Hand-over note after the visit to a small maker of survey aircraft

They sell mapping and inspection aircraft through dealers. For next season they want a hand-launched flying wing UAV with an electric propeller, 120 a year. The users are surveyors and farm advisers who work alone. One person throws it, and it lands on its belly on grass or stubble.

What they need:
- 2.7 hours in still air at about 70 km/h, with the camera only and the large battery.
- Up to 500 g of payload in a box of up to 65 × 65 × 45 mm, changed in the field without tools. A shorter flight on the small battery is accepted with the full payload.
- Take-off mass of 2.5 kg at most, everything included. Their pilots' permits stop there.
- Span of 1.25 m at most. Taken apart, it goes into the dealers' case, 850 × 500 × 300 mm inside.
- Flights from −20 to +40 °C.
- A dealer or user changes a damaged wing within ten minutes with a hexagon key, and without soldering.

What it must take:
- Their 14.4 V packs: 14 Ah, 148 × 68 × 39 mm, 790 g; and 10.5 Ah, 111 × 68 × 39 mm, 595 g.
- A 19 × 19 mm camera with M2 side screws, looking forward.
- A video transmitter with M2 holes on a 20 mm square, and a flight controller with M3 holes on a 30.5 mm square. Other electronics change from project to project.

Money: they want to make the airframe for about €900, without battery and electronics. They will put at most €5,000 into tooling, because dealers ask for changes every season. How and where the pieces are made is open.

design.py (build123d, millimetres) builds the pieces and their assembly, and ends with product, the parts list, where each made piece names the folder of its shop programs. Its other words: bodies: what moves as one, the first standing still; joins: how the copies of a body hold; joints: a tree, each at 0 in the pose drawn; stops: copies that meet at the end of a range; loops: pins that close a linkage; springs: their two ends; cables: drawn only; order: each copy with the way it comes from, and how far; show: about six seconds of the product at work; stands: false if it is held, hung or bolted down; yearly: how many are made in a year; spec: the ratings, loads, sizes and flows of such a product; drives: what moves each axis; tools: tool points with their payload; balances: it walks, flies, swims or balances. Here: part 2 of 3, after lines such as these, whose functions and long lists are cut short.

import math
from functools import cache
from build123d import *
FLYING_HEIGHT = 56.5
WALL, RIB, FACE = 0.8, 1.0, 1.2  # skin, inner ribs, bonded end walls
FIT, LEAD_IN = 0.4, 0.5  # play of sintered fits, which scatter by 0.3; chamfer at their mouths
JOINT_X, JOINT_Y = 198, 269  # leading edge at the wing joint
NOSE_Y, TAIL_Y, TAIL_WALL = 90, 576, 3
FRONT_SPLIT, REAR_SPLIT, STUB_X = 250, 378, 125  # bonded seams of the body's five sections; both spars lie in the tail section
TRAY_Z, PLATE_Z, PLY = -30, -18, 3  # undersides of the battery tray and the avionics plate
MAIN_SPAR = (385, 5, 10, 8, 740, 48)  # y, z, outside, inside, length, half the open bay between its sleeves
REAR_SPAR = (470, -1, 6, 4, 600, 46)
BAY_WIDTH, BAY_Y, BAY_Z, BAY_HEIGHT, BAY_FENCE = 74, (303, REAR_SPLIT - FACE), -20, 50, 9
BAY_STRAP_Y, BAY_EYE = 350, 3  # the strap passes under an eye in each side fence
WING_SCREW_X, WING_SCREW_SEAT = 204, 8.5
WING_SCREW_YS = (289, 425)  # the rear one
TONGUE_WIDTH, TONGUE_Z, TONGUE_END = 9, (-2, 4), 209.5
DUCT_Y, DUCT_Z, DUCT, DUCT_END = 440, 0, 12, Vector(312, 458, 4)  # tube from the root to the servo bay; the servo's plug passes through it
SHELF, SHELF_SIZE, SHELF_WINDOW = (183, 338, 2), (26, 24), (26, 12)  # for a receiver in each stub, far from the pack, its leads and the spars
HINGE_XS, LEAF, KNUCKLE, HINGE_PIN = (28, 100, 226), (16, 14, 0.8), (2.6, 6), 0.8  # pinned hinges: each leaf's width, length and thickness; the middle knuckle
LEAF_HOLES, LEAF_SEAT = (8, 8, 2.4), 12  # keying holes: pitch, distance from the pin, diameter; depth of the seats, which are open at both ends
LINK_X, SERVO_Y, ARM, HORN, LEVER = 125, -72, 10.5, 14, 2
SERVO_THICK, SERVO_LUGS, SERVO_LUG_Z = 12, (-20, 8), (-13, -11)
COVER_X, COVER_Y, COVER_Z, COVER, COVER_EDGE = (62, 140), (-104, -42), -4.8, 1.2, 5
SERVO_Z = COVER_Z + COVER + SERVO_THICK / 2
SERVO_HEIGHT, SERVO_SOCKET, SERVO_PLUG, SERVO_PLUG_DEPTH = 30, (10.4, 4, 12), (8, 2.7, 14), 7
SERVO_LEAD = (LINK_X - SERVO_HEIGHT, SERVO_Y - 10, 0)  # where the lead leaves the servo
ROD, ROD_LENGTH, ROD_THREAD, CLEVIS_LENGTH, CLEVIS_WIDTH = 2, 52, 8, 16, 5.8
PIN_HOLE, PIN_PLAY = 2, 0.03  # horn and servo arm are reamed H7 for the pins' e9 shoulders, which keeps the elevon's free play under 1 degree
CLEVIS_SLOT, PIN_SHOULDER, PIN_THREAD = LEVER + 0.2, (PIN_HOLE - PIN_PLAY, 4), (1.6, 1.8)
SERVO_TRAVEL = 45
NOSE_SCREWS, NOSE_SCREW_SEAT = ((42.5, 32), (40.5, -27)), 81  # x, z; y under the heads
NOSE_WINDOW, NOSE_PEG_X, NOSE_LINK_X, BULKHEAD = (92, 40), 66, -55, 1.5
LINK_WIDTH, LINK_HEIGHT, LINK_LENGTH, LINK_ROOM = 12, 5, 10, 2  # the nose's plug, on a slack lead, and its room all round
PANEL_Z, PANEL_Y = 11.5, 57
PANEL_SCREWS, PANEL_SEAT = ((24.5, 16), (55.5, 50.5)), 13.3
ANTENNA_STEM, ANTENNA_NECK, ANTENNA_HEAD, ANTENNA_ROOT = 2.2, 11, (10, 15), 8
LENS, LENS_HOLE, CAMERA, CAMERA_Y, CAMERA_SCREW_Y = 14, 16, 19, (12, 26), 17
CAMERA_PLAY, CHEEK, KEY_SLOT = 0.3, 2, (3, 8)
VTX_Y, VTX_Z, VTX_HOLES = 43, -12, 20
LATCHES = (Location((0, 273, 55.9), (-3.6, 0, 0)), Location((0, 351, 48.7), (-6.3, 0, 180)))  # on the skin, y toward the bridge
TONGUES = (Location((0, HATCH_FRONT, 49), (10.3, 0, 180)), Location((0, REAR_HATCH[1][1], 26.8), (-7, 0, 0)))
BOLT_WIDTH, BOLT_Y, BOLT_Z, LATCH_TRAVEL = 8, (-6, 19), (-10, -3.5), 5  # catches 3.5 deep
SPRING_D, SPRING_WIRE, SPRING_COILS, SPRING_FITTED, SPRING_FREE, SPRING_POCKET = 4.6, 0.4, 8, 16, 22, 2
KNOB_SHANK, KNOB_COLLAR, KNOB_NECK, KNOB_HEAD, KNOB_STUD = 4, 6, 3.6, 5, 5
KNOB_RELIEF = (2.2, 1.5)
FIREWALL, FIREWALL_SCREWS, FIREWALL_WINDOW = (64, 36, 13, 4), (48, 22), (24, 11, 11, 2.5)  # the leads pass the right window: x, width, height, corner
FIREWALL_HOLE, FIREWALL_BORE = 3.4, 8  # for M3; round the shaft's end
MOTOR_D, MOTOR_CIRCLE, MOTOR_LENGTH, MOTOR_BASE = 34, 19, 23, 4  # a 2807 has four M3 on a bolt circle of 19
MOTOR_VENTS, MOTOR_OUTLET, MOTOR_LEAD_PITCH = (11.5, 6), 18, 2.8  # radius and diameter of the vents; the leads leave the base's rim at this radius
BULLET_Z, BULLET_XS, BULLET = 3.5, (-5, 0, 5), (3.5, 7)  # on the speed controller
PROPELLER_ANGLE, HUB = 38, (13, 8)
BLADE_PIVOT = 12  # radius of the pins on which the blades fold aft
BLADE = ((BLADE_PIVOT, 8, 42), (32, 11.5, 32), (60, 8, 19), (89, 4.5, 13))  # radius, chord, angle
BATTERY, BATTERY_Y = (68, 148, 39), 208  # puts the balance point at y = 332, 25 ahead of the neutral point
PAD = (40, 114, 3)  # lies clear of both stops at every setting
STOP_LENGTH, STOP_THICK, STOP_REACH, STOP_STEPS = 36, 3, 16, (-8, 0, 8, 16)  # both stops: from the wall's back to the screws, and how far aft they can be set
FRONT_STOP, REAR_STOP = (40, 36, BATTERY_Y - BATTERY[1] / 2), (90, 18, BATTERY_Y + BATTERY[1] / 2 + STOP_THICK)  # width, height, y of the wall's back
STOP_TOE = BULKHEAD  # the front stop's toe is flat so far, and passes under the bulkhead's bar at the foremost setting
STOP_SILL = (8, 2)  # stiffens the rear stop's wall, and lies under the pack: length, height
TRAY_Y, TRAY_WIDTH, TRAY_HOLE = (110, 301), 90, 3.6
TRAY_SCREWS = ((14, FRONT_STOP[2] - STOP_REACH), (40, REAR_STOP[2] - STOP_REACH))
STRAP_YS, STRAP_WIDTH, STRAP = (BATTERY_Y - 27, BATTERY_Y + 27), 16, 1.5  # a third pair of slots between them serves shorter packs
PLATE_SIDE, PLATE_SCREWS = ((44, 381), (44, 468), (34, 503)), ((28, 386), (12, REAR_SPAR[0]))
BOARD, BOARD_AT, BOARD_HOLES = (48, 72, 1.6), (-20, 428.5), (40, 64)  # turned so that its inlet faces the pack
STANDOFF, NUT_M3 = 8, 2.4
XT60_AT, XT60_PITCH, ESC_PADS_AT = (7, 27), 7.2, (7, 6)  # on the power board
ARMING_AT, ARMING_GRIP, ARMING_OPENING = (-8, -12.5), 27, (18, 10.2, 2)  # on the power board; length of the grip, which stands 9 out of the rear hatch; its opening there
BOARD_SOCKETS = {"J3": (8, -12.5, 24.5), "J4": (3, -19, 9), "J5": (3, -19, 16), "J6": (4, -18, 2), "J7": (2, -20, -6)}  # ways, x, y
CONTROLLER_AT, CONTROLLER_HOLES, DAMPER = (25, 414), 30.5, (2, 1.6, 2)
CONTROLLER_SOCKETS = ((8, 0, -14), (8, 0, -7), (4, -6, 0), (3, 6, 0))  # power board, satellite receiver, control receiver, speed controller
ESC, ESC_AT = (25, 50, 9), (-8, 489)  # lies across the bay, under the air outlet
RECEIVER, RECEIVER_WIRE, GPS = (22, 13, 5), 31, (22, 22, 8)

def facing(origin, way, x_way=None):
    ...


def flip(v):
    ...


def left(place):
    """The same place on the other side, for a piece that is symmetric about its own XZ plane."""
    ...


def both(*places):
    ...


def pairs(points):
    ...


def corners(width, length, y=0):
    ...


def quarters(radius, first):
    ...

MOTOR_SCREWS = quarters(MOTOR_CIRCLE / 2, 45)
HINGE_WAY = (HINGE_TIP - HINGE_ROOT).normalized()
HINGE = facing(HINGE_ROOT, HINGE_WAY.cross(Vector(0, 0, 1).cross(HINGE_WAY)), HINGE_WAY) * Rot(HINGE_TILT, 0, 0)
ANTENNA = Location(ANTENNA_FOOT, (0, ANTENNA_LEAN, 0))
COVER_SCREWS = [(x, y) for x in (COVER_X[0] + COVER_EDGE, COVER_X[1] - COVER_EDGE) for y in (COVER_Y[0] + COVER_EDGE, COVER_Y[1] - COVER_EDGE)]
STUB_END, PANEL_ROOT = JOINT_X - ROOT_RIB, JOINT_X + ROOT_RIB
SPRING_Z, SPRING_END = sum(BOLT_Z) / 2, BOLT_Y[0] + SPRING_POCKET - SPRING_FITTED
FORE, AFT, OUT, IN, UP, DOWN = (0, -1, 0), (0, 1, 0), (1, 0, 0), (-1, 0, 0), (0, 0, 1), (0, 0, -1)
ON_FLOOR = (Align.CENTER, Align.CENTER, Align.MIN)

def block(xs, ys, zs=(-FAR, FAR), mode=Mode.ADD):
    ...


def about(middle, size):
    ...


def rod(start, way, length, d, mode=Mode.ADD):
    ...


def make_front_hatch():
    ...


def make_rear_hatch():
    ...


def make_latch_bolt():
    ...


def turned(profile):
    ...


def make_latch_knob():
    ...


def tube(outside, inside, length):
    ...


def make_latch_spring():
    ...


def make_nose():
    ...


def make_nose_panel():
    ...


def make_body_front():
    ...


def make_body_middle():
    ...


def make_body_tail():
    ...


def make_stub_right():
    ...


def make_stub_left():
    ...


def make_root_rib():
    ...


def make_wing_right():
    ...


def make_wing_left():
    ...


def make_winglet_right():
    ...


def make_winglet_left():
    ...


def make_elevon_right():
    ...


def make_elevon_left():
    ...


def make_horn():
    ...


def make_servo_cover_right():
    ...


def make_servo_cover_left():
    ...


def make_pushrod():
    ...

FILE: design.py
# Flat pieces
def make_firewall():
    width, height, corner, thick = FIREWALL
    with BuildPart() as part:
        with BuildSketch():
            RectangleRounded(width, height, corner)
            with Locations(MOTOR_SCREWS + corners(*FIREWALL_SCREWS)):  # motor base: four M3 on a bolt circle of 19
                Circle(FIREWALL_HOLE / 2, mode=Mode.SUBTRACT)
            Circle(FIREWALL_BORE / 2, mode=Mode.SUBTRACT)
            with PolarLocations(MOTOR_VENTS[0], 4):
                Circle(MOTOR_VENTS[1] / 2, mode=Mode.SUBTRACT)
            with GridLocations(2 * FIREWALL_WINDOW[0], 0, 2, 1):
                RectangleRounded(*FIREWALL_WINDOW[1:], mode=Mode.SUBTRACT)
        extrude(amount=thick)
    return part.part


def make_battery_tray():
    with BuildPart() as part:
        with BuildSketch():
            with Locations((0, sum(TRAY_Y) / 2)):
                RectangleRounded(TRAY_WIDTH, TRAY_Y[1] - TRAY_Y[0], 12)
            with Locations(pairs([(BATTERY[0] / 2 + STRAP / 2, y) for y in (*STRAP_YS, BATTERY_Y)])):
                RectangleRounded(3, STRAP_WIDTH + 1, 0.5, mode=Mode.SUBTRACT)
            with Locations(pairs(TRAY_SCREWS)):
                Circle(TRAY_HOLE / 2, mode=Mode.SUBTRACT)
            with Locations((0, BATTERY_Y)):  # window under the pad, between two frames
                RectangleRounded(24, 60, 6, mode=Mode.SUBTRACT)
            with Locations(corners(54, 120, BATTERY_Y)):
                SlotOverall(38, 12, rotation=90, mode=Mode.SUBTRACT)
        extrude(amount=PLY)
    return part.part


def stop_angle(width, height, back, screw, flat=0):
    """A wall on a foot that reaches forward, braced at both sides, with a pair of holes for each setting."""
    wall, toe = back - STOP_THICK, back - STOP_LENGTH
    block(about(0, width), (toe, back), (0, STOP_THICK))
    block(about(0, width), (wall, back), (0, height))
    for x in (-width / 2, width / 2 - FACE):
        with BuildSketch(Plane.YZ.offset(x)) as brace:
            Polygon((toe + flat, STOP_THICK), (wall, STOP_THICK), (wall, height), align=None)
        extrude(brace.sketch, amount=FACE, dir=OUT)
    for x, y in pairs([(screw[0], screw[1] - step) for step in STOP_STEPS]):
        rod((x, y, 0), UP, STOP_THICK, TRAY_HOLE, Mode.SUBTRACT)


def make_battery_stop():
    """Stands before both rows of cells."""
    width, height, back = FRONT_STOP
    with BuildPart() as part:
        stop_angle(*FRONT_STOP, TRAY_SCREWS[0], STOP_TOE)
        with BuildSketch(Plane.XZ.offset(-back)):
            with Locations((0, height / 2 + 4)):
                RectangleRounded(width - 14, 14, 4)
        extrude(amount=STOP_THICK, mode=Mode.SUBTRACT)
    return part.part


def make_rear_stop():
    """Takes the pack in the throw; its two feet lie beside the pack and its straps."""
    between, wall = about(0, BATTERY[0] + 2 * STRAP + 1), REAR_STOP[2] - STOP_THICK
    with BuildPart() as part:
        stop_angle(*REAR_STOP, TRAY_SCREWS[1])
        block(between, (0, wall), mode=Mode.SUBTRACT)
        block(between, (wall - STOP_SILL[0], wall), (0, STOP_SILL[1]))
    return part.part


def make_grip_pad():
    with BuildPart() as part:
        with BuildSketch():
            RectangleRounded(*PAD[:2], 5)
        extrude(amount=PAD[2])
    return part.part


def make_avionics_plate():
    with BuildPart() as part:
        with BuildSketch() as plan:
            Polygon(*PLATE_SIDE, *pairs(PLATE_SIDE)[:2:-1], align=None)
            fillet(plan.vertices(), 6)
            with Locations(pairs(PLATE_SCREWS)):
                Circle(TRAY_HOLE / 2, mode=Mode.SUBTRACT)
            with Locations(BOARD_POSTS + CONTROLLER_POSTS):  # flight controller: four M3 on 30.5 square
                Circle(1.6, mode=Mode.SUBTRACT)
            with Locations(BOARD_AT):
                RectangleRounded(32, 52, 6, mode=Mode.SUBTRACT)
            with Locations(CONTROLLER_AT, (CONTROLLER_AT[0], 450)):
                Circle(12, mode=Mode.SUBTRACT)
        extrude(amount=PLY)
    return part.part


def make_power_board():
    with BuildPart() as part:
        with BuildSketch():
            RectangleRounded(*BOARD[:2], 3)
            with Locations(corners(*BOARD_HOLES)):
                Circle(1.6, mode=Mode.SUBTRACT)
            for middle, d in ((XT60_AT, 4.5), (ARMING_AT, 4.5), (ESC_PADS_AT, 3)):
                with Locations(middle), GridLocations(XT60_PITCH, 0, 2, 1):
                    Circle(d / 2, mode=Mode.SUBTRACT)
        extrude(amount=BOARD[2])
    return part.part


# Bought units
def make_motor_stator():
    with BuildPart() as part:
        Cylinder(MOTOR_D / 2 - 0.5, MOTOR_BASE, align=ON_FLOOR)
        block((MOTOR_OUTLET - 3, MOTOR_OUTLET), about(0, 3 * MOTOR_LEAD_PITCH + 1), about(MOTOR_BASE / 2, 3.4))  # sleeve of the leads
        Cylinder(7, 16, align=ON_FLOOR)
        with BuildSketch(Plane.XY.offset(5.5)):
            with PolarLocations(10, 12):
                Rectangle(7.4, 3.2)
        extrude(amount=10)
        rod((0, 0, 0), UP, 16, 5.04, Mode.SUBTRACT)
        rod((0, 0, 0), UP, 3, 9, Mode.SUBTRACT)
        for x, y in MOTOR_SCREWS:
            rod((x, y, 0), UP, MOTOR_BASE, 3, Mode.SUBTRACT)
        for x, y in quarters(MOTOR_VENTS[0], 0):
            rod((x, y, 0), UP, MOTOR_BASE, MOTOR_VENTS[1], Mode.SUBTRACT)
    return part.part


def make_motor_bell():
    r, top = MOTOR_D / 2, MOTOR_LENGTH
    with BuildPart() as part:
        add(turned([(0, 1), (4, 1), (4, 2.95), (2.5, 2.95), (2.5, 16.05), (5, 16.05), (5, 17.5), (r - 2.8, 17.5), (r - 2.8, 4.6), (r, 4.6), (r, 18), (r - 2, 20),
                    (6, 20), (6, top), (2.5, top), (2.5, top + 16.5), (2, top + 17), (0, top + 17)]))
        with BuildSketch(Plane.XY.offset(17)):
            with PolarLocations(10.5, 6):
                Circle(3.4)
        extrude(amount=4, mode=Mode.SUBTRACT)
    return part.part


def make_propeller():
    """7 x 5 inch, for an M5 shaft. Its two folding blades are drawn spread, as they turn, and in one with the yoke."""
    with BuildPart() as blade:
        sections = []
        for r, chord, pitch in BLADE:
            thick = 1.2 + 2.4 * (1 - r / BLADE[-1][0]) ** 2
            place, marks = Plane.YZ.offset(r).location * Rot(0, 0, -pitch), [k / 4 for k in range(-4, 5)]
            points = [(place * Pos(chord * (0.5 - q * q), q * (1.2 * thick * (1 - q * q) + 0.2))).position for q in marks]
            sections.append(Wire([Edge.make_spline(points, parameters=marks), Edge.make_line(points[-1], points[0])]))
        add(Solid.make_loft(sections))
        rod((BLADE_PIVOT, -4.5, 0), AFT, 9, 6)  # eye
        rod((BLADE_PIVOT, -6, 0), AFT, 12, 2.5)  # pin
    with BuildPart() as part:
        Cylinder(HUB[0] / 2, HUB[1])
        for side in (1, -1):  # cheeks of the yoke
            block((-BLADE_PIVOT - 3.5, BLADE_PIVOT + 3.5), (side * 3.7, side * 5.2), about(0, 7))
        with PolarLocations(0, 2):
            add(blade.part)
        Hole(2.53)
    return part.part


def leaf_plate(way):
    """One leaf of a pinned hinge: x aft, y along the pin."""
    (width, length, thick), (pitch, hole_x, hole) = LEAF, LEAF_HOLES
    block((way * (KNUCKLE[0] / 2 + 0.2), way * length), about(0, width), about(0, thick))
    for y in about(0, pitch):
        rod((way * hole_x, y, -1), UP, 2, hole, Mode.SUBTRACT)


def make_hinge_leaf():
    (d, middle), width = KNUCKLE, LEAF[0]
    with BuildPart() as part:
        leaf_plate(-1)
        for side in (1, -1):
            block((-d, 0), (side * middle / 2, side * width / 2), about(0, LEAF[2]))
            rod((0, side * middle / 2, 0), (0, side, 0), (width - middle) / 2, d)
        rod((0, -middle / 2, 0), AFT, middle, HINGE_PIN)
    return part.part


def make_hinge_flap():
    d, middle = KNUCKLE[0], KNUCKLE[1] - 0.1
    with BuildPart() as part:
        leaf_plate(1)
        block((0, d), about(0, middle), about(0, LEAF[2]))
        rod((0, -middle / 2, 0), AFT, middle, d)
        rod((0, -middle / 2, 0), AFT, middle, HINGE_PIN + 0.05, Mode.SUBTRACT)
    return part.part


def make_servo_case():
    with BuildPart() as part:
        block((-17.5, 5.5), about(0, SERVO_THICK), (-SERVO_HEIGHT, -7.5))
        block((SERVO_LUGS[0] - 2.3, SERVO_LUGS[1] + 2.3), about(0, SERVO_THICK), SERVO_LUG_Z)
        rod((0, 0, -7.5), UP, 3, 10.8)
        rod((-6.5, 0, -7.5), UP, 3, 5.5)
        rod((0, 0, -4.5), DOWN, 7, 4.04, Mode.SUBTRACT)
        rod((0, 0, -9), DOWN, 2.5, 8, Mode.SUBTRACT)
        for x in SERVO_LUGS:
            rod((x, 0, -20), UP, 15, 2.3, Mode.SUBTRACT)
    return part.part


def spline(z):
    """The servo's 20-tooth output spline."""
    with BuildSketch(Plane.XY.offset(z)) as teeth:
        Polygon(*(Vector(2.2 + 0.25 * (k % 2), 0).rotate(Axis.Z, 9 * k) for k in range(40)), align=None)
    return teeth.sketch


def make_servo_output():
    with BuildPart() as part:
        rod((0, 0, -9.05), DOWN, 2.4, 7.8)
        rod((0, 0, -10), UP, 6, 4)
        extrude(spline(-4.4), amount=3.9)
        rod((0, 0, -0.5), DOWN, 5, 2, Mode.SUBTRACT)
    return part.part


def make_servo_socket():
    (width, thick, length), (bore_width, bore_thick, _) = SERVO_SOCKET, SERVO_PLUG
    with BuildPart() as part:
        block(about(0, width), about(0, thick), (-length, 0))
        block(about(0, bore_width - 0.04), about(0, bore_thick), (-SERVO_PLUG_DEPTH, 0), Mode.SUBTRACT)
    return part.part


def make_servo_plug():
    with BuildPart() as part:
        with Locations((0, 0, -SERVO_PLUG_DEPTH)):
            Box(*SERVO_PLUG, align=ON_FLOOR)
        chamfer(part.faces().sort_by(Axis.Z)[0].edges(), 0.3)
    return part.part


def make_servo_arm():
    with BuildPart() as part:
        with BuildSketch():
            Circle(3.3)
            with Locations((ARM, 0)):
                Circle(2.2)
            make_hull()
        extrude(amount=LEVER / 2, both=True)
        rod((0, 0, -4), UP, 3.5, 6.5)
        extrude(spline(-4), amount=3.5, mode=Mode.SUBTRACT)
        rod((0, 0, -2), UP, 4, 2.2, Mode.SUBTRACT)
        rod((ARM, 0, -2), UP, 4, PIN_HOLE, Mode.SUBTRACT)
    return part.part


def make_clevis():
    with BuildPart() as part:
        with BuildSketch():
            with Locations((5, 0)):
                SlotCenterToCenter(10, 4.4)
        extrude(amount=CLEVIS_WIDTH / 2, both=True)
        rod((10, 0, 0), OUT, CLEVIS_LENGTH - 10, 4.2)
        block((-3, 8.5), (-3, 3), about(0, CLEVIS_SLOT), Mode.SUBTRACT)
        rod((0, 0, 0), UP, CLEVIS_WIDTH, PIN_HOLE, Mode.SUBTRACT)
        rod((0, 0, 0), DOWN, CLEVIS_WIDTH, PIN_THREAD[0], Mode.SUBTRACT)
        rod((8, 0, 0), OUT, CLEVIS_LENGTH, ROD, Mode.SUBTRACT)
    return part.part


def make_clevis_pin():
    """A shoulder screw: it seats on the far cheek and leaves the lever free."""
    (d, shoulder), (thread_d, length) = PIN_SHOULDER, PIN_THREAD
    with BuildPart() as part:
        add(turned([(0, -shoulder - length), (thread_d / 2, -shoulder - length), (thread_d / 2, -shoulder), (d / 2, -shoulder), (d / 2, 0), (1.9, 0), (1.9, 1.3), (0, 1.3)]))
        with BuildSketch(Plane.XY.offset(1.3)):
            RegularPolygon(0.75, 6, major_radius=False)
        extrude(amount=-0.9, mode=Mode.SUBTRACT)
    return part.part


def make_camera():
    with BuildPart() as part:
        block(about(0, CAMERA), CAMERA_Y, about(0, CAMERA))
        fillet(part.edges().filter_by(Axis.Y), 1.5)
        rod((0, 1, 0), AFT, CAMERA_Y[0], LENS)
        rod((0, 1, 0), AFT, 0.6, LENS - 3, Mode.SUBTRACT)
        add(facing((0, 0, 0), AFT) * (Pos(0, 0, 7) * Solid.make_sphere(7, angle2=-30)))
        for side in (1, -1):
            rod((side * CAMERA / 2, CAMERA_SCREW_Y, 0), (-side, 0, 0), 4.5, 2, Mode.SUBTRACT)
    return part.part


def make_video_transmitter():
    with BuildPart() as part:
        with BuildSketch():
            RectangleRounded(29, 29, 3)
            with Locations(corners(VTX_HOLES, VTX_HOLES)):  # four M2 on 20 square
                Circle(1.1, mode=Mode.SUBTRACT)
        extrude(amount=2)
        block((-7, 7), (-13, 13), (2, 5))
        with GridLocations(3.2, 0, 5, 1):
            block((-0.6, 0.6), (-13, 13), (5, 11))
        for side in (1, -1):
            rod((side * 11, 0, 2), UP, 2, 3)
    return part.part


def make_antenna():
    with BuildPart() as part:
        rod((0, 0, ANTENNA_NECK), UP, ANTENNA_HEAD[1], ANTENNA_HEAD[0])
        fillet(part.edges().filter_by(GeomType.CIRCLE), 0.6)
        rod((0, 0, -ANTENNA_ROOT), UP, ANTENNA_ROOT + ANTENNA_NECK, ANTENNA_STEM)
    return part.part


def make_battery():
    """Sixteen 18650 cells in two rows, in a shrink sleeve."""
    width, length, height = BATTERY
    cell = height / 2
    with BuildPart() as part:
        with BuildSketch(Plane.YZ):
            with Locations((0, height / 2)):
                with GridLocations((length - cell) / 7, cell, 8, 2):
                    Circle(cell / 2)
                RectangleRounded(length - 2, height - 2, cell / 2)
        extrude(amount=width / 2, both=True)
    return part.part


def strap_loop(width, height):
    """Closed round that width and height: the tail passes the buckle and is folded back on top."""
    top = height + STRAP
    with BuildPart() as part:
        with BuildSketch(Plane.XZ):
            with Locations((0, height / 2)):
                RectangleRounded(width + 2 * STRAP, height + 2 * STRAP, STRAP)
                Rectangle(width, height, mode=Mode.SUBTRACT)
        extrude(amount=STRAP_WIDTH / 2, both=True)
        block((-width / 2, width / 2 - 6), about(0, STRAP_WIDTH), (top, top + STRAP))
        block((width / 2 - 6, width / 2 - 1), about(0, STRAP_WIDTH + 4), (height, top + STRAP))  # buckle
    return part.part


def make_strap():
    """The loop takes 231 of the strap's 350."""
    return strap_loop(BATTERY[0], PLY + PAD[2] + BATTERY[2])


def make_payload_strap():
    """As it lies round the largest payload, which takes 265 of its 350."""
    return strap_loop(BAY_WIDTH + 2 * BAY_EYE, BAY_HEIGHT)


def socket_body(ways):
    """A keyed 2 mm wire-to-board socket."""
    width = 2 * ways + 1.9
    block(about(0, width), about(0, 4.5), (0, 6))
    block(about(0, width - 1.2), about(0, 3.3), (1.5, 6), Mode.SUBTRACT)
    block((-1, 1), (0, 3), (2.5, 6), Mode.SUBTRACT)


def make_socket(ways):
    with BuildPart() as part:
        socket_body(ways)
    return part.part


def make_plug(ways):
    with BuildPart() as part:
        block(about(0, 2 * ways + 0.74), about(0, 3.3), (1.5, 8))  # 0.04 tight in its socket
        block((-0.9, 0.9), (0, 2.2), (3, 8))
    return part.part


def make_flight_controller():
    with BuildPart() as part:
        with BuildSketch():
            RectangleRounded(38, 38, 4)
            with Locations(corners(CONTROLLER_HOLES, CONTROLLER_HOLES)):
                Circle(2, mode=Mode.SUBTRACT)
        extrude(amount=DAMPER[1])
        with Locations((0, 0, DAMPER[1])):
            block((-8, -1), (4, 11), (0, 1.4))  # processor
            block((3, 7), (5, 9), (0, 1))  # gyros and accelerometers
            block((-4.5, 4.5), (12, 19), (0, 3.2))  # USB
            for ways, x, y in CONTROLLER_SOCKETS:
                with Locations((x, y)):
                    socket_body(ways)
    return part.part


def make_damper():
    foot, waist, top = DAMPER[0], sum(DAMPER[:2]), sum(DAMPER)
    return turned([(1.5, 0), (3.2, 0), (3.2, foot), (2, foot), (2, waist), (3.2, waist), (3.2, top), (1.5, top)])


def module(size):
    with BuildPart() as part:
        with BuildSketch():
            RectangleRounded(*size[:2], 2)
        extrude(amount=size[2])
    return part.part


def make_speed_controller():
    with BuildPart() as part:
        add(module((*ESC[:2], ESC[2] - 2)))
        with Locations((0, 6, 0)), GridLocations(0, 3, 1, 10):
            block((-10, 10), (-0.6, 0.6), (ESC[2] - 2, ESC[2]))
        for x in BULLET_XS:
            rod((x, ESC[1] / 2, BULLET_Z), FORE, BULLET[1], BULLET[0], Mode.SUBTRACT)
    return part.part


def make_bullet_plug():
    radius, length = BULLET[0] / 2, BULLET[1]
    return turned([(0, -length), (radius - LEAD_IN, -length), (radius, LEAD_IN - length), (radius, 0), (2.1, 0), (2.1, 8), (0, 8)])


def make_control_receiver():
    with BuildPart() as part:
        add(module(RECEIVER))
        rod((-RECEIVER[0] / 2, 0, RECEIVER[2] / 2), IN, RECEIVER_WIRE, 1.2)  # antenna
    return part.part


def make_satellite_receiver():
    with BuildPart() as part:
        add(module((*GPS[:2], GPS[2] / 2)))
        block((-9, 9), (-9, 9), (GPS[2] / 2, GPS[2]))  # patch antenna
    return part.part


def xt60_outline(z, inset):
    x, y = 7.9 - inset, 4.1 - inset
    with BuildSketch(Plane.XY.offset(z)) as plan:
        Polygon((x, -y), (x, y), (2.5 - x, y), (-x, y - 2.5), (-x, 2.5 - y), (2.5 - x, -y), align=None)
    return plan.sketch


def make_battery_socket():
    with BuildPart() as part:
        extrude(xt60_outline(0, 0), amount=16)
        extrude(xt60_outline(8, 0.9), amount=8, mode=Mode.SUBTRACT)
    return part.part


def make_battery_plug():
    with BuildPart() as part:
        extrude(xt60_outline(8, 0.88), amount=8)  # 0.04 tight in its socket
        extrude(xt60_outline(16, 0), amount=8)
    return part.part


def make_arming_grip():
    """Bonded on the arming plug; the bridge between the plug's contacts lies inside."""
    with BuildPart() as part:
        extrude(xt60_outline(0, 0), amount=ARMING_GRIP)
        extrude(xt60_outline(0, 1.5), amount=ARMING_GRIP - 2, mode=Mode.SUBTRACT)
    return part.part


def make_link_socket():
    with BuildPart() as part:
        block(about(0, LINK_WIDTH), about(0, LINK_HEIGHT), (-LINK_LENGTH, 0))
        block((-4.4, 5), about(0, 3.2), (-5.2, 0), Mode.SUBTRACT)
    return part.part


def make_link_plug():
    with BuildPart() as part:
        block((-4.42, 5.02), about(0, 3.2), (-5, 0))  # 0.04 tight in its socket
        chamfer(part.faces().sort_by(Axis.Z)[0].edges(), LEAD_IN)
        block(about(0, LINK_WIDTH), about(0, LINK_HEIGHT), (0, LINK_LENGTH))
    return part.part


def make_spar(spar):
    outside, inside, length = spar[2] / 2, spar[3] / 2, spar[4]
    return turned([(inside, 0), (outside - 0.4, 0), (outside, 0.4), (outside, length - 0.4), (outside - 0.4, length), (inside, length)])


# Standard parts
def make_screw(d, length, head, height, crown, key=0):
    """crown: the diameter of the head's top; key: the hexagon socket, or 0 for a cross recess."""
    with BuildPart() as part:
        rim = height - 0.3 if crown > head - 1 else 0.4 * height
        add(turned([(0, -length), (0.38 * d, -length), (d / 2, 0.12 * d - length), (d / 2, 0), (head / 2, 0), (head / 2, rim), (crown / 2, height), (0, height)]))
        with BuildSketch(Plane.XY.offset(height)):
            if key:
                RegularPolygon(key / 2, 6, major_radius=False)
            else:
                Rectangle(d, d / 4)
                Rectangle(d / 4, d)
        extrude(amount=-0.55 * height, mode=Mode.SUBTRACT)
    return part.part


def make_standoff():
    with BuildPart() as part:
        with BuildSketch():
            RegularPolygon(2.75, 6, major_radius=False)
        extrude(amount=STANDOFF)
        rod((0, 0, 0), UP, STANDOFF, 3, Mode.SUBTRACT)
    return part.part


def make_insert(d, length):
    return turned([(d / 2, 0), (d / 2 + 0.5, 0), (d / 2 + 0.5, -length), (d / 2, -length)])


def make_nut(d, across, hexagon, height):
    """height: over the locking collar, if it has one."""
    with BuildPart() as part:
        with BuildSketch():
            RegularPolygon(across / 2, 6, major_radius=False)
        extrude(amount=hexagon)
        Cylinder(0.46 * across, height, align=ON_FLOOR)
        Hole(d / 2)
    return part.part


# Where the pieces sit
AIR = Pos(0, 0, FLYING_HEIGHT)
TAIL = facing((0, TAIL_Y, 0), AFT, OUT)
MOTOR = TAIL * Pos(0, 0, FIREWALL[3])
SHAFT = MOTOR * Pos(0, 0, MOTOR_LENGTH) * Rot(0, 0, -PROPELLER_ANGLE)
SERVO = HINGE * facing((LINK_X, SERVO_Y, SERVO_Z), OUT, AFT)
ARM_PIN, HORN_PIN = Vector(LINK_X, SERVO_Y, SERVO_Z - ARM), Vector(LINK_X, 0, -HORN)
ROD_WAY = (HORN_PIN - ARM_PIN).normalized()
CLEVISES = (HINGE * facing(ARM_PIN, OUT, ROD_WAY), HINGE * facing(HORN_PIN, OUT, -ROD_WAY))
PUSHROD = HINGE * facing((ARM_PIN + HORN_PIN - ROD_WAY * ROD_LENGTH) / 2, ROD_WAY, OUT)
WING_LINK = facing((JOINT_X, DUCT_Y, DUCT_Z), OUT, AFT)
NOSE_LINK = facing((NOSE_LINK_X, NOSE_Y, 0), FORE, UP)
DECK = PLATE_Z + PLY
BOARD_TOP = Pos(*BOARD_AT, DECK + STANDOFF + BOARD[2]) * Rot(0, 0, 180)
ESC_PLACE = Pos(*ESC_AT, DECK) * Rot(0, 0, -90)
CONTROLLER_TOP = Pos(*CONTROLLER_AT, DECK + NUT_M3 + sum(DAMPER[:2]))
BOARD_POSTS = [(BOARD_AT[0] + x, y) for x, y in corners(*BOARD_HOLES, BOARD_AT[1])]
CONTROLLER_POSTS = [(CONTROLLER_AT[0] + x, y) for x, y in corners(CONTROLLER_HOLES, CONTROLLER_HOLES, CONTROLLER_AT[1])]
HINGES = both(*(HINGE * facing((x, 0, 0), UP, AFT) for x in HINGE_XS))
ON_BOARD = [(ways, BOARD_TOP * Pos(x, y)) for ways, x, y in BOARD_SOCKETS.values()]
SOCKETS = ON_BOARD + [(ways, CONTROLLER_TOP * Pos(x, y)) for ways, x, y in CONTROLLER_SOCKETS]

if __name__ == "__main__":
    root_rib, leaf, flap, horn, pushrod, clevis = make_root_rib(), make_hinge_leaf(), make_hinge_flap(), make_horn(), make_pushrod(), make_clevis()
    servo_case, servo_output, servo_arm = make_servo_case(), make_servo_output(), make_servo_arm()
    bolt, knob, spring, antenna, strap, damper = make_latch_bolt(), make_latch_knob(), make_latch_spring(), make_antenna(), make_strap(), make_damper()
    servo_socket, servo_plug, bullet, standoff = make_servo_socket(), make_servo_plug(), make_bullet_plug(), make_standoff()
    socket, plug = ({ways: make(ways) for ways in (3, 4, 8)} for make in (make_socket, make_plug))
    insert_m3, insert_m25, insert_m2 = make_insert(3, 5), make_insert(2.5, 4), make_insert(2, 4)
    cap_m3x14, cap_m2x6, pan_m2x5, clevis_pin = make_screw(3, 14, 5.5, 3, 5, 2.5), make_screw(2, 6, 3.8, 2, 3.5, 1.5), make_screw(2, 5, 4, 1.6, 2.4), make_clevis_pin()
    nut_m2, nut_m3, locknut_m3 = make_nut(2, 4, 1.6, 1.6), make_nut(3, 5.5, NUT_M3, NUT_M3), make_nut(3, 5.5, NUT_M3, 4)
    button_m3 = {length: make_screw(3, length, 5.7, 1.65, 2.8, 2) for length in (6, 8, 10, 16)}
    button_m25, tapping_22 = make_screw(2.5, 6, 4.7, 1.4, 2.2, 1.5), make_screw(2.2, 6.5, 4.2, 1.8, 2.8)
    tapping_29 = {length: make_screw(2.9, length, 5.5, 2.4, 3.6) for length in (9.5, 13)}
    assembly = Compound(children=[
        AIR * make_body_front(),  # Body front-1
        AIR * make_body_middle(),  # Body middle-1
        AIR * make_body_tail(),  # Body tail-1
        AIR * make_stub_right(),  # Stub right-1
        AIR * make_stub_left(),  # Stub left-1
        *[AIR * Pos(x, 0, 0) * root_rib for x in (STUB_END, -JOINT_X, JOINT_X, -PANEL_ROOT)],  # Root rib
        AIR * facing((-MAIN_SPAR[4] / 2, *MAIN_SPAR[:2]), OUT) * make_spar(MAIN_SPAR),  # Main spar-1
        AIR * facing((-REAR_SPAR[4] / 2, *REAR_SPAR[:2]), OUT) * make_spar(REAR_SPAR),  # Rear spar-1
        AIR * make_wing_right(),  # Wing right-1
        AIR * make_wing_left(),  # Wing left-1
        AIR * make_winglet_right(),  # Winglet right-1
        AIR * make_winglet_left(),  # Winglet left-1
        AIR * make_elevon_right(),  # Elevon right-1
        AIR * make_elevon_left(),  # Elevon left-1
        *[AIR * Pos(x, y, TONGUE_Z[1]) * insert_m3 for x, y in pairs([(WING_SCREW_X, y) for y in WING_SCREW_YS])],  # Insert M3
        *[AIR * Pos(x, y, WING_SCREW_SEAT) * button_m3[10] for x, y in pairs([(WING_SCREW_X, y) for y in WING_SCREW_YS])],  # Wing screw
        AIR * NOSE_LINK * make_link_socket(),  # Link socket-1
        AIR * NOSE_LINK * make_link_plug(),  # Link plug-1
        *[AIR * place * leaf for place in HINGES],  # Hinge leaf
        *[AIR * place * flap for place in HINGES],  # Hinge flap
        *[AIR * place * horn for place in both(HINGE * facing((LINK_X, 0, 0), UP, AFT))],  # Horn
        AIR * HINGE * make_servo_cover_right(),  # Servo cover right-1
        AIR * left(HINGE) * make_servo_cover_left(),  # Servo cover left-1
        *[AIR * place * tapping_22 for place in both(*(HINGE * facing((x, y, COVER_Z), DOWN) for x, y in COVER_SCREWS))],  # Cover screw
        *[AIR * place * servo_case for place in both(SERVO)],  # Servo case
        *[AIR * place * servo_output for place in both(SERVO)],  # Servo output
        *[AIR * place * tapping_22 for place in both(*(SERVO * Pos(x, 0, SERVO_LUG_Z[1]) for x in SERVO_LUGS))],  # Servo screw
        *[AIR * place * servo_socket for place in both(WING_LINK)],  # Servo socket
        *[AIR * place * servo_plug for place in both(WING_LINK)],  # Servo plug
        *[AIR * place * servo_arm for place in both(SERVO * Rot(0, 0, -90))],  # Servo arm
        *[AIR * place * pan_m2x5 for place in both(SERVO * Pos(0, 0, LEVER / 2))],  # Arm screw
        *[AIR * place * pushrod for place in both(PUSHROD)],  # Pushrod
        *[AIR * place * clevis for place in both(*CLEVISES)],  # Clevis
        *[AIR * place * facing((CLEVIS_LENGTH, 0, 0), OUT, UP) * nut_m2 for place in both(*CLEVISES)],  # Clevis nut
        *[AIR * place * Pos(0, 0, CLEVIS_WIDTH / 2) * clevis_pin for place in both(*CLEVISES)],  # Clevis pin
        AIR * make_nose(),  # Nose-1
        AIR * make_nose_panel(),  # Nose panel-1
        *[AIR * facing((x, NOSE_Y, z), FORE) * insert_m3 for x, z in pairs(NOSE_SCREWS)],  # Insert M3
        *[AIR * facing((x, NOSE_SCREW_SEAT, z), FORE) * cap_m3x14 for x, z in pairs(NOSE_SCREWS)],  # Nose screw
        *[AIR * Pos(x, y, PANEL_Z) * insert_m25 for x, y in pairs(PANEL_SCREWS)],  # Panel insert
        *[AIR * Pos(x, y, PANEL_SEAT) * button_m25 for x, y in pairs(PANEL_SCREWS)],  # Panel screw
        *[AIR * place * antenna for place in both(ANTENNA)],  # Antenna
        AIR * make_camera(),  # Camera-1
        *[AIR * place * cap_m2x6 for place in both(facing(((CAMERA + CAMERA_PLAY) / 2 + CHEEK, CAMERA_SCREW_Y, 0), OUT))],  # Camera screw
        AIR * Pos(0, VTX_Y, VTX_Z) * make_video_transmitter(),  # Video transmitter-1
        *[AIR * Pos(x, y, VTX_Z) * insert_m2 for x, y in corners(VTX_HOLES, VTX_HOLES, VTX_Y)],  # Transmitter insert
        *[AIR * Pos(x, y, VTX_Z + 2) * cap_m2x6 for x, y in corners(VTX_HOLES, VTX_HOLES, VTX_Y)],  # Transmitter screw
        AIR * make_front_hatch(),  # Front hatch-1
        AIR * make_rear_hatch(),  # Rear hatch-1
        *[AIR * place * bolt for place in LATCHES],  # Latch bolt
        *[AIR * place * knob for place in LATCHES],  # Latch knob
        *[AIR * place * Pos(0, 0, BOLT_Z[1]) * insert_m3 for place in LATCHES],  # Insert M3
        *[AIR * place * facing((0, SPRING_END, SPRING_Z), AFT) * spring for place in LATCHES],  # Latch spring
        AIR * TAIL * make_firewall(),  # Firewall-1
        *[AIR * TAIL * Pos(x, y) * insert_m3 for x, y in corners(*FIREWALL_SCREWS)],  # Insert M3
        *[AIR * MOTOR * Pos(x, y) * button_m3[8] for x, y in corners(*FIREWALL_SCREWS)],  # Firewall screw
        AIR * MOTOR * make_motor_stator(),  # Motor stator-1
        AIR * MOTOR * make_motor_bell(),  # Motor bell-1

        *[AIR * TAIL * facing((x, y, 0), DOWN) * button_m3[8] for x, y in MOTOR_SCREWS],  # Motor screw
        AIR * SHAFT * Pos(0, 0, HUB[1] / 2) * make_propeller(),  # Propeller-1
        AIR * SHAFT * Pos(0, 0, HUB[1]) * tube(10, 5.3, 1),  # Propeller washer-1
        AIR * SHAFT * Pos(0, 0, HUB[1] + 1) * make_nut(5, 8, 4.7, 6.2),  # Propeller nut-1
        AIR * Pos(0, 0, TRAY_Z) * make_battery_tray(),  # Battery tray-1
        AIR * Pos(0, BATTERY_Y, TRAY_Z + PLY) * make_grip_pad(),  # Grip pad-1
        AIR * Pos(0, 0, TRAY_Z + PLY) * make_battery_stop(),  # Battery stop-1
        AIR * Pos(0, 0, TRAY_Z + PLY) * make_rear_stop(),  # Rear stop-1
        *[AIR * Pos(x, y, TRAY_Z + PLY + STOP_THICK) * tapping_29[13] for x, y in pairs(TRAY_SCREWS[:1]) + pairs(TRAY_SCREWS[1:])],  # Stop screw
        AIR * Pos(0, BATTERY_Y, TRAY_Z + PLY + PAD[2]) * make_battery(),  # Battery-1
        *[AIR * Pos(0, y, TRAY_Z) * strap for y in STRAP_YS],  # Strap
        AIR * Pos(0, BAY_STRAP_Y, BAY_Z + STRAP) * make_payload_strap(),  # Payload strap-1
        AIR * Pos(0, 0, PLATE_Z) * make_avionics_plate(),  # Avionics plate-1
        *[AIR * Pos(x, y, DECK) * tapping_29[9.5] for x, y in pairs(PLATE_SCREWS)],  # Tray screw
        AIR * BOARD_TOP * Pos(0, 0, -BOARD[2]) * make_power_board(),  # Power board-1
        *[AIR * Pos(x, y, DECK) * standoff for x, y in BOARD_POSTS],  # Standoff
        *[AIR * facing((x, y, PLATE_Z), DOWN) * button_m3[6] for x, y in BOARD_POSTS],  # Board screw
        *[AIR * Pos(x, y, DECK + STANDOFF + BOARD[2]) * button_m3[6] for x, y in BOARD_POSTS],  # Board screw
        AIR * CONTROLLER_TOP * Pos(0, 0, -DAMPER[1]) * make_flight_controller(),  # Flight controller-1
        *[AIR * facing((x, y, PLATE_Z), DOWN) * button_m3[16] for x, y in CONTROLLER_POSTS],  # Controller screw
        *[AIR * Pos(x, y, DECK) * nut_m3 for x, y in CONTROLLER_POSTS],  # Controller nut
        *[AIR * Pos(x, y, DECK + NUT_M3) * damper for x, y in CONTROLLER_POSTS],  # Damper
        *[AIR * Pos(x, y, DECK + NUT_M3 + sum(DAMPER)) * locknut_m3 for x, y in CONTROLLER_POSTS],  # Board nut
        AIR * BOARD_TOP * Pos(XT60_AT) * make_battery_socket(),  # Battery socket-1
        AIR * BOARD_TOP * Pos(XT60_AT) * make_battery_plug(),  # Battery plug-1
        AIR * BOARD_TOP * Pos(ARMING_AT) * make_battery_socket(),  # Arming socket-1
        AIR * BOARD_TOP * Pos(ARMING_AT) * make_battery_plug(),  # Arming plug-1
        AIR * BOARD_TOP * Pos(*ARMING_AT, 24) * make_arming_grip(),  # Arming grip-1
        *[AIR * place * make_socket(2) for ways, place in ON_BOARD if ways == 2],  # Socket 2-way
        *[AIR * place * socket[3] for ways, place in ON_BOARD if ways == 3],  # Socket 3-way
        *[AIR * place * socket[4] for ways, place in ON_BOARD if ways == 4],  # Socket 4-way
        *[AIR * place * socket[8] for ways, place in ON_BOARD if ways == 8],  # Socket 8-way
        *[AIR * place * plug[3] for ways, place in SOCKETS if ways == 3],  # Plug 3-way
        *[AIR * place * plug[4] for ways, place in SOCKETS if ways == 4],  # Plug 4-way
        *[AIR * place * plug[8] for ways, place in SOCKETS if ways == 8],  # Plug 8-way
        AIR * ESC_PLACE * make_speed_controller(),  # Speed controller-1
        *[AIR * ESC_PLACE * facing((x, ESC[1] / 2, BULLET_Z), AFT) * bullet for x in BULLET_XS],  # Motor plug
        AIR * left(Pos(SHELF)) * make_control_receiver(),  # Control receiver-1
        AIR * Pos(SHELF) * make_satellite_receiver(),  # Satellite receiver-1
    ])


# The product
def at(point, place=Location()):
    return list((AIR * place * Pos(point)).position)


def toward(way, place=Location()):
    return list(Vector(at(way, place)) - Vector(at((0, 0, 0), place)))


def copies(name, *numbers):
    return [f"{name}-{n}" for n in numbers]


def put(names, way, travel, **more):
    return {"put": [names] if isinstance(names, str) else names, "from": list(way), "travel": travel, **more}


def lead(d, colour, start, start_way, between, end, end_way):
    """A cable on the airframe, from one terminal through the points between to the other."""
    points = [Vector(p) for p in (start, *between, end)]
    ways = [Vector(start_way), *((b - a).normalized() + (c - b).normalized() for a, b, c in zip(points, points[1:], points[2:])), Vector(end_way)]
    return {"d": d, "finish": f"{colour} rubber", "through": [["airframe", at(p), list(w.normalized())] for p, w in zip(points, ways)]}


def servo_lead(*way):
    """Ground, supply and signal wires side by side."""
    through = lead(1.2, "red", *way)["through"]
    across = [Vector(w).cross(Vector(UP)).normalized() if abs(w[2]) < 0.99 else Vector(OUT) for _, _, w in through]
    return [{"d": 1.2, "finish": f"{colour} rubber", "through": [[body, list(Vector(p) + side * shift), w] for (body, p, w), side in zip(through, across)]}
            for colour, shift in (("brown", -1.4), ("red", 0), ("orange", 1.4))]


def plug_top(k):
    return (SOCKETS[k][1] * Pos(0, 0, 8)).position


def printed(folder, finish="#6e6e70 paint"):
    return {"folder": folder, "material": "PA12", "finish": finish}


def unit(name, finish, material, grams, **more):
    return {"bought": name, "finish": finish, "material": material, "grams": grams, **more}


def thread(d, pitch, start, end, male=False):
    return {"male": male, "d": d, "pitch": pitch, "from": list(start), "to": list(end)}


MOTOR_NAME = "brushless outrunner motor 2807, 1500 rpm/V, 14.4 V 500 W, two ball bearings"
HINGE_NAME = "nylon hinge 16 x 28 with steel pin, for control surfaces"
SERVO_NAME = "metal-geared servo 12 g, 6 V 4 W, 0.25 N m, 300:1, with potentiometer"
pieces = {
    **{name: printed(name.lower().replace(" ", "_")) for name in (
        "Nose", "Nose panel", "Body front", "Body middle", "Body tail", "Stub right", "Stub left", "Wing right", "Wing left", "Winglet right", "Winglet left",
        "Elevon right", "Elevon left", "Servo cover right", "Servo cover left")},
    "Front hatch": printed("front_hatch", "#5c5c5e paint"),
    "Rear hatch": printed("rear_hatch", "#5c5c5e paint"),
    "Root rib": {"folder": "root_rib", "material": "plywood", "finish": "#3c3c3e paint"},
    "Horn": {"folder": "horn", "material": "aluminium 5052-H32", "finish": "aluminium"},
    "Battery stop": printed("battery_stop", "dark grey plastic"),
    "Rear stop": printed("rear_stop", "dark grey plastic"),
    "Latch bolt": printed("latch_bolt", "dark grey plastic"),
    "Latch knob": {"folder": "latch_knob", "material": "aluminium 7075-T6", "finish": "#38383a anodised aluminium",
                   "threads": [thread(3, 0.5, (0, 0, BOLT_Z[1] - KNOB_STUD), (0, 0, BOLT_Z[1] - KNOB_RELIEF[1]), True)]},
    "Latch spring": {"folder": "latch_spring", "material": "stainless steel 304", "finish": "stainless steel"},
    "Pushrod": {"folder": "pushrod", "material": "stainless steel 304", "finish": "stainless steel",
                "threads": [thread(ROD, 0.4, (0, 0, a), (0, 0, b), True) for a, b in ((0, ROD_THREAD), (ROD_LENGTH, ROD_LENGTH - ROD_THREAD))]},
    "Firewall": {"folder": "firewall", "material": "phenolic laminate", "finish": "#2a2422 plastic"},
    "Battery tray": {"folder": "battery_tray", "material": "plywood", "finish": "birch"},
    "Avionics plate": {"folder": "avionics_plate", "material": "plywood", "finish": "birch"},
    "Grip pad": {"folder": "grip_pad", "material": "foam", "finish": "black foam"},
    "Power board": {"folder": "power_board", "material": "FR4", "finish": "green plastic"},
    "Arming grip": printed("arming_grip", "#c0281e paint"),
    "Main spar": unit("carbon fibre tube 10 x 8 x 740", "#1c1c1c plastic", "carbon fibre", 32),
    "Rear spar": unit("carbon fibre tube 6 x 4 x 600", "#1c1c1c plastic", "carbon fibre", 14),
    "Motor stator": unit(MOTOR_NAME, "copper", "steel", 33, threads=[thread(3, 0.5, (x, y, 0), (x, y, MOTOR_BASE)) for x, y in MOTOR_SCREWS]),
    "Motor bell": unit(MOTOR_NAME, "black anodised aluminium", "steel", 23, threads=[thread(5, 0.8, (0, 0, MOTOR_LENGTH + 17), (0, 0, MOTOR_LENGTH + 6), True)]),
    "Propeller": unit("folding pusher propeller 7 x 5 inch, two blades, rated for 25200 rpm", "#161616 plastic", "PA6-GF30", 11),
    "Speed controller": unit("brushless speed controller 50 A, 4S, sensorless, with brake, current limit, low-voltage cut-off and heat sink", "#23408e plastic", "FR4", 28),
    "Hinge leaf": unit(HINGE_NAME, "white plastic", "PA6", 0.3),
    "Hinge flap": unit(HINGE_NAME, "white plastic", "PA6", 0.2),
    "Motor plug": unit("bullet plug 3.5 mm, 50 A, sleeved", "brass", "brass", 1),
    "Servo case": unit(SERVO_NAME, "#2a2a30 plastic", "ABS", 11),
    "Servo output": unit(SERVO_NAME, "brass", "brass", 1, threads=[thread(2, 0.4, (0, 0, -0.5), (0, 0, -5.5))]),
    "Servo socket": unit("keyed servo connector socket, 3-way, 3 A", "black plastic", "PA6", 0.5),
    "Servo plug": unit("keyed servo connector plug, 3-way, 3 A", "black plastic", "PA6", 0.3),
    "Servo arm": unit("servo arm 10.5 mm, 20-tooth spline", "black plastic", "PA6-GF30", 0.3),
    "Clevis": unit("aluminium clevis M2 for a screwed pin", "black anodised aluminium", "aluminium", 0.7,
                   threads=[thread(ROD, 0.4, (CLEVIS_LENGTH, 0, 0), (8.5, 0, 0)), thread(PIN_THREAD[0], 0.35, (0, 0, -CLEVIS_SLOT / 2), (0, 0, -CLEVIS_WIDTH / 2))]),
    "Clevis pin": unit("shoulder screw 2 x 4, M1.6, shoulder e9, hexagon socket", "stainless steel", "stainless steel", 0.2,
                       threads=[thread(PIN_THREAD[0], 0.35, (0, 0, -PIN_SHOULDER[1] - PIN_THREAD[1]), (0, 0, -PIN_SHOULDER[1]), True)]),
    "Battery": unit("lithium-ion battery pack 4S4P 18650, 14.4 V 14 Ah, 40 A, with 80 A fuse, short-circuit protection and thermistor", "#24262c plastic", "steel", 790),
    **{name: unit("hook-and-loop cinch strap 16 x 350 with buckle", "#d9641e fabric", "fabric", 5.5, flexible=True) for name in ("Strap", "Payload strap")},
    "Battery socket": unit("connector XT60-M, 60 A, upright", "yellow plastic", "PA6", 4),
    "Battery plug": unit("connector XT60-F, 60 A", "yellow plastic", "PA6", 4),
    "Arming socket": unit("connector XT60-M, 60 A, upright, red", "#c0281e plastic", "PA6", 4),
    "Arming plug": unit("connector XT60-F, 60 A, red, with its contacts bridged", "#c0281e plastic", "PA6", 5),
    "Flight controller": unit("flight controller 30.5 x 30.5, 5 V 1 W, with gyros, accelerometers and barometer", "#1d4f9c plastic", "FR4", 9),
    "Damper": unit("silicone damper grommet M3", "#c0281e rubber", "silicone", 0.2),
    "Standoff": unit("aluminium hexagon standoff M3 x 8, tapped through", "aluminium", "aluminium", 0.4, threads=[thread(3, 0.5, (0, 0, 0), (0, 0, STANDOFF))]),
    "Control receiver": unit("radio control receiver 2.4 GHz, 5 V 0.5 W, wire antenna", "black plastic", "FR4", 2),
    "Satellite receiver": unit("satellite receiver with compass, 5 V 0.3 W", "#c9b99a plastic", "FR4", 9),
    "Camera": unit("video camera 19 x 19, 5 V 1 W", "#2b2b2d plastic", "ABS", 9,
                   threads=[thread(2, 0.4, (side * CAMERA / 2, CAMERA_SCREW_Y, 0), (side * (CAMERA / 2 - 4.5), CAMERA_SCREW_Y, 0)) for side in (1, -1)]),
    "Video transmitter": unit("video transmitter 5.8 GHz, 9 V 5 W, with heat sink", "#202022 anodised aluminium", "aluminium", 16),
    "Antenna": unit("stub antenna 5.8 GHz on a coaxial lead", "#4c4c4e plastic", "ABS", 2),
    "Link socket": unit("keyed connector socket, 4-way, 3 A", "#2f7d3a plastic", "PA6", 1),
    "Link plug": unit("keyed connector plug, 4-way, 3 A", "#2f7d3a plastic", "PA6", 1),
    **{f"Socket {ways}-way": unit(f"connector socket JST PH, {ways}-way", "white plastic", "PA6", 0.3) for ways in (2, 3, 4, 8)},
    **{f"Plug {ways}-way": unit(f"connector plug JST PH, {ways}-way", "white plastic", "PA6", 0.3) for ways in (3, 4, 8)},
    **{name: {"bought": size, "finish": "stainless steel"} for name, size in {
        "Wing screw": "ISO7380 M3x10", "Nose screw": "ISO4762 M3x14", "Panel screw": "ISO7380 M2.5x6", "Camera screw": "ISO4762 M2x6",
        "Transmitter screw": "ISO4762 M2x6", "Firewall screw": "ISO7380 M3x8", "Motor screw": "ISO7380 M3x8", "Board screw": "ISO7380 M3x6",
        "Controller screw": "ISO7380 M3x16", "Controller nut": "ISO4032 M3", "Stop screw": "TAPPING 2.9x13",
        "Board nut": "ISO10511 M3", "Propeller nut": "ISO7040 M5", "Propeller washer": "ISO7089 M5", "Cover screw": "TAPPING 2.2x6.5",
        "Servo screw": "TAPPING 2.2x6.5", "Tray screw": "TAPPING 2.9x9.5", "Arm screw": "ISO7045 M2x5", "Clevis nut": "ISO4032 M2"}.items()},
    "Insert M3": {"bought": "INSERT M3x5"},
    "Panel insert": {"bought": "INSERT M2.5x4"},
    "Transmitter insert": {"bought": "INSERT M2x4"},
}

# The hatches come off by their latches, but count with the airframe, as they do in flight
bodies = {"airframe": ["Body front-1"], "propeller": ["Motor bell-1", "Propeller-1", "Propeller washer-1", "Propeller nut-1"]}
joints = [{"name": "propeller", "type": "hinge", "on": "airframe", "moves": "propeller", "at": at((0, 0, 0), SHAFT), "axis": AFT}]
# At 14.4 V the propeller takes 0.17 N m and 28 A at 18,000 rpm and gives 13 N, 0.6 of the weight; 35 A give 0.22 N m.
# Full power is for the launch and the first climb; the cruise takes 5 A.
drives = [{"joint": "propeller", "by": ["Motor stator-1", "Motor bell-1"], "rated": 0.17, "peak": 0.22, "speed": 18000 * 6}]
# The screws of the motor, firewall, power board and clevises, and the latch knobs, go in with threadlock.
board_sockets = ["Battery socket-1", "Arming socket-1", "Socket 8-way-1", "Socket 4-way-1", *copies("Socket 3-way", 1, 2), "Socket 2-way-1"]
joins = [
    ["Body front-1", "Body middle-1", "glue"], ["Body tail-1", "Body middle-1", "glue"],
    *[[f"Stub {side}-1", f"Body {section}-1", "glue"] for side in ("right", "left") for section in ("front", "middle", "tail")],
    *[[insert, "Body tail-1", "press"] for insert in copies("Insert M3", 11, 12, 13, 14)],
    *[[insert, "Body front-1", "press"] for insert in copies("Insert M3", 5, 6, 7, 8)],
    *[[insert, "Nose-1", "press"] for name in ("Panel insert", "Transmitter insert") for insert in copies(name, 1, 2, 3, 4)],
    *[[antenna, "Nose panel-1", "glue"] for antenna in copies("Antenna", 1, 2)],
    ["Grip pad-1", "Battery tray-1", "glue"],
    # These three sit on double-sided tape, and the sockets of the nose and the servos in a dab of silicone; all peel off
    ["Satellite receiver-1", "Stub right-1", "glue"], ["Speed controller-1", "Avionics plate-1", "glue"], ["Control receiver-1", "Stub left-1", "glue"],
    ["Link socket-1", "Body front-1", "glue"],
    # The straps are drawn tight round pack and tray and close by hook and loop
    *[[strap, "Battery-1", "tie"] for strap in copies("Strap", 1, 2)], ["Payload strap-1", "Body middle-1", "tie"],
    *[[socket, "Power board-1", "solder"] for socket in board_sockets],
    ["Battery plug-1", "Battery socket-1", "press"], ["Link plug-1", "Link socket-1", "press"],
    ["Arming plug-1", "Arming socket-1", "press"], ["Arming grip-1", "Arming plug-1", "glue"],
    *[[f"Plug {n}", f"Socket {n}", "press"] for n in ("8-way-1", "4-way-1", "3-way-1", "3-way-2")],
    *[[f"Plug {n}", "Flight controller-1", "press"] for n in ("8-way-2", "8-way-3", "4-way-2", "3-way-3")],
    *[[plug, "Speed controller-1", "press"] for plug in copies("Motor plug", 1, 2, 3)],
]
loops, stops, springs, benches, wing_cables = [], [], [], [], []

for n, (side, place, hand) in enumerate((("right", lambda p: p, Vector), ("left", left, flip)), 1):
    two, three, four = (range(count * (n - 1) + 1, count * n + 1) for count in (2, 3, 4))
    wing, stub, elevon, cover = (f"{name} {side}-1" for name in ("Wing", "Stub", "Elevon", "Servo cover"))
    outward, along, aft, below = hand(OUT), hand(HINGE_WAY), hand(toward(AFT, HINGE)), hand(toward(DOWN, HINGE))
    axis = list(along if n == 1 else -along)
    bodies[f"{side} servo"] = [f"Servo output-{n}", f"Servo arm-{n}", f"Arm screw-{n}"]
    bodies[f"{side} pushrod"] = [f"Pushrod-{n}", *copies("Clevis", *two), *copies("Clevis nut", *two), *copies("Clevis pin", *two)]
    bodies[f"{side} elevon"] = [elevon, f"Horn-{n}", *copies("Hinge flap", *three)]
    joints += [
        {"name": f"{side} servo", "type": "hinge", "on": "airframe", "moves": f"{side} servo", "at": at((0, 0, 0), place(SERVO)), "axis": axis, "range": [-SERVO_TRAVEL, SERVO_TRAVEL]},
        {"name": f"{side} pushrod", "type": "hinge", "on": f"{side} servo", "moves": f"{side} pushrod", "at": at((0, 0, 0), place(CLEVISES[0])), "axis": axis, "range": [-48, 48]},
        {"name": f"{side} elevon", "type": "hinge", "on": "airframe", "moves": f"{side} elevon", "at": at((HINGE_XS[1], 0, 0), place(HINGE)), "axis": axis, "range": [-34, 34]},
    ]
    loops.append({"between": [f"{side} pushrod", f"{side} elevon"], "at": at((0, 0, 0), place(CLEVISES[1])), "axis": axis})
    drives.append({"joint": f"{side} servo", "by": [f"Servo case-{n}", f"Servo output-{n}"], "rated": 0.12, "peak": 0.25, "speed": 500})
    joins += [
        [f"Root rib-{n}", stub, "glue"], [f"Root rib-{n + 2}", wing, "glue"], [f"Winglet {side}-1", wing, "glue"], [f"Horn-{n}", elevon, "glue"],
        [f"Servo socket-{n}", stub, "glue"], [f"Servo plug-{n}", f"Servo socket-{n}", "press"],
        *[[leaf, piece, "glue"] for name, piece in (("Hinge leaf", wing), ("Hinge flap", elevon)) for leaf in copies(name, *three)],
        *[[insert, stub, "press"] for insert in copies("Insert M3", *two)],
    ]
    benches += [
        {"group": f"{side} elevon", "steps": [{"put": [elevon]}, put(f"Horn-{n}", below, 10)]},
        {"group": f"{side} pushrod", "steps": [
            {"put": [f"Pushrod-{n}"]},
            *(put(copy, hand(toward(ROD_WAY * way, HINGE)), 10) for name in ("Clevis nut", "Clevis") for copy, way in zip(copies(name, *two), (-1, 1)))]},
        # The pushrod is pinned to the servo's arm on the bench, where a straight driver reaches the pin.
        {"group": f"{side} servo", "steps": [{"put": [f"Servo case-{n}", f"Servo output-{n}"]}, put(f"Servo arm-{n}", along, 8), put(f"Arm screw-{n}", along, 8),
                                             put(cover, below, 25), put(copies("Servo screw", *two), along, 15),
                                             put(f"@{side} pushrod", below, 15), put(f"Clevis pin-{two[0]}", along, 7)]},
        {"group": f"{side} wing", "steps": [
            {"put": [wing]}, put(f"Root rib-{n + 2}", -outward, 10), *(put([f"Hinge leaf-{k}", f"Hinge flap-{k}"], aft, 16) for k in three),
            put(f"@{side} elevon", aft, 16), put(f"Winglet {side}-1", outward, 10), put(f"@{side} servo", below, 25), put(copies("Cover screw", *four), below, 10),
            put(f"Clevis pin-{two[1]}", along, 7)]},
        {"group": f"{side} stub", "steps": [
            {"put": [stub]}, put(copies("Insert M3", *two), UP, 10), put(f"Root rib-{n}", outward, 20), put(f"Servo socket-{n}", outward, 15),
            put("Satellite receiver-1" if n == 1 else "Control receiver-1", outward, 65)]},
    ]
    # The servo's own lead runs down the tube with its plug on. The bow in the servo bay lets the plug be drawn 60 out of the root and mated by hand.
    in_wing = [(334, 477, -1), (331, 488, 1), (331, 503, 1), (323, 510, 1), (315, 502, 1), (316, 486, 2), (324, 471, 3), (322, 461, 4), DUCT_END]
    in_body = ([(6, 422, 21), (40, 436, 20)] if n == 1 else [(10, 428, 21), (45, 439, 20)]) + [(76, DUCT_Y, 6), (STUB_X, DUCT_Y, DUCT_Z)]
    wing_cables += [
        *servo_lead(plug_top(3 - n), UP, map(hand, in_body), hand((JOINT_X - SERVO_SOCKET[2], DUCT_Y, DUCT_Z)), outward),
        *servo_lead(hand((HINGE * Pos(SERVO_LEAD)).position), -along, map(hand, in_wing), hand((JOINT_X + SERVO_PLUG[2] - SERVO_PLUG_DEPTH, DUCT_Y, DUCT_Z)), -outward),
    ]

for n, (end, latch, tongue) in enumerate(zip(("front", "rear"), LATCHES, TONGUES), 1):
    lid, bolt, knob, spring, insert = f"{end.title()} hatch-1", f"Latch bolt-{n}", f"Latch knob-{n}", f"Latch spring-{n}", f"Insert M3-{n + 8}"
    bodies[f"{end} latch"] = [bolt, knob, insert]
    joints.append({"name": f"{end} latch", "type": "slide", "on": "airframe", "moves": f"{end} latch", "at": at((0, 0, SPRING_Z), latch), "axis": toward(FORE, latch), "range": [0, LATCH_TRAVEL]})
    stops += [{"joint": f"{end} latch", "at": value, "between": [knob, lid]} for value in (0, LATCH_TRAVEL)]
    springs.append({"copy": spring, "from": ["airframe", at((0, SPRING_END, SPRING_Z), latch)], "to": [f"{end} latch", at((0, SPRING_END + SPRING_FITTED, SPRING_Z), latch)]})
    joins.append([insert, bolt, "press"])
    benches += [
        {"group": f"{end} bolt", "steps": [{"put": [bolt]}, put(insert, toward(UP, latch), 8)]},
        {"group": f"{end} hatch", "steps": [{"put": [lid]}, put(spring, toward(AFT, latch), 45), put(f"@{end} bolt", toward(AFT, latch), 30), put(knob, toward(UP, latch), 12)]},
    ]

benches += [
    {"group": "controller", "steps": [{"put": ["Flight controller-1"]}, put(copies("Damper", 1, 2, 3, 4), UP, 10)]},
    {"group": "power board", "steps": [{"put": ["Power board-1"]}, put(board_sockets, UP, 10)]},
    {"group": "avionics", "steps": [
        {"put": ["Avionics plate-1"]}, put(copies("Standoff", 1, 2, 3, 4), UP, 10), put(copies("Board screw", 1, 2, 3, 4), DOWN, 10),
        put(copies("Controller screw", 1, 2, 3, 4), DOWN, 20), put(copies("Controller nut", 1, 2, 3, 4), UP, 15),
        put("@power board", UP, 20), put(copies("Board screw", 5, 6, 7, 8), UP, 20), put("@controller", UP, 20), put(copies("Board nut", 1, 2, 3, 4), UP, 10),
        put("Speed controller-1", UP, 15)]},
    {"group": "tray", "steps": [{"put": ["Battery tray-1"]}, put("Grip pad-1", UP, 10)]},
    {"group": "arming plug", "steps": [{"put": ["Arming plug-1"]}, put("Arming grip-1", UP, 10)]},
    {"group": "motor", "steps": [{"put": ["Motor stator-1", "Motor bell-1"]}, put("Firewall-1", FORE, 10), put(copies("Motor screw", 1, 2, 3, 4), FORE, 10)]},
    {"group": "nose panel", "steps": [{"put": ["Nose panel-1"]}, *(put(f"Antenna-{n}", toward(UP, place), 15) for n, place in enumerate(both(ANTENNA), 1))]},
    {"group": "nose", "steps": [
        {"put": ["Nose-1"]}, put(copies("Panel insert", 1, 2, 3, 4) + copies("Transmitter insert", 1, 2, 3, 4), UP, 60),
        put("Camera-1", AFT, 100), put("Camera screw-1", OUT, 7), put("Camera screw-2", IN, 7), {"put": ["Video transmitter-1"], "path": [[0, 0, 3], [0, 70, 0]]},
        put(copies("Transmitter screw", 1, 2, 3, 4), UP, 60), put("@nose panel", UP, 30), put(copies("Panel screw", 1, 2, 3, 4), UP, 15)]},
]
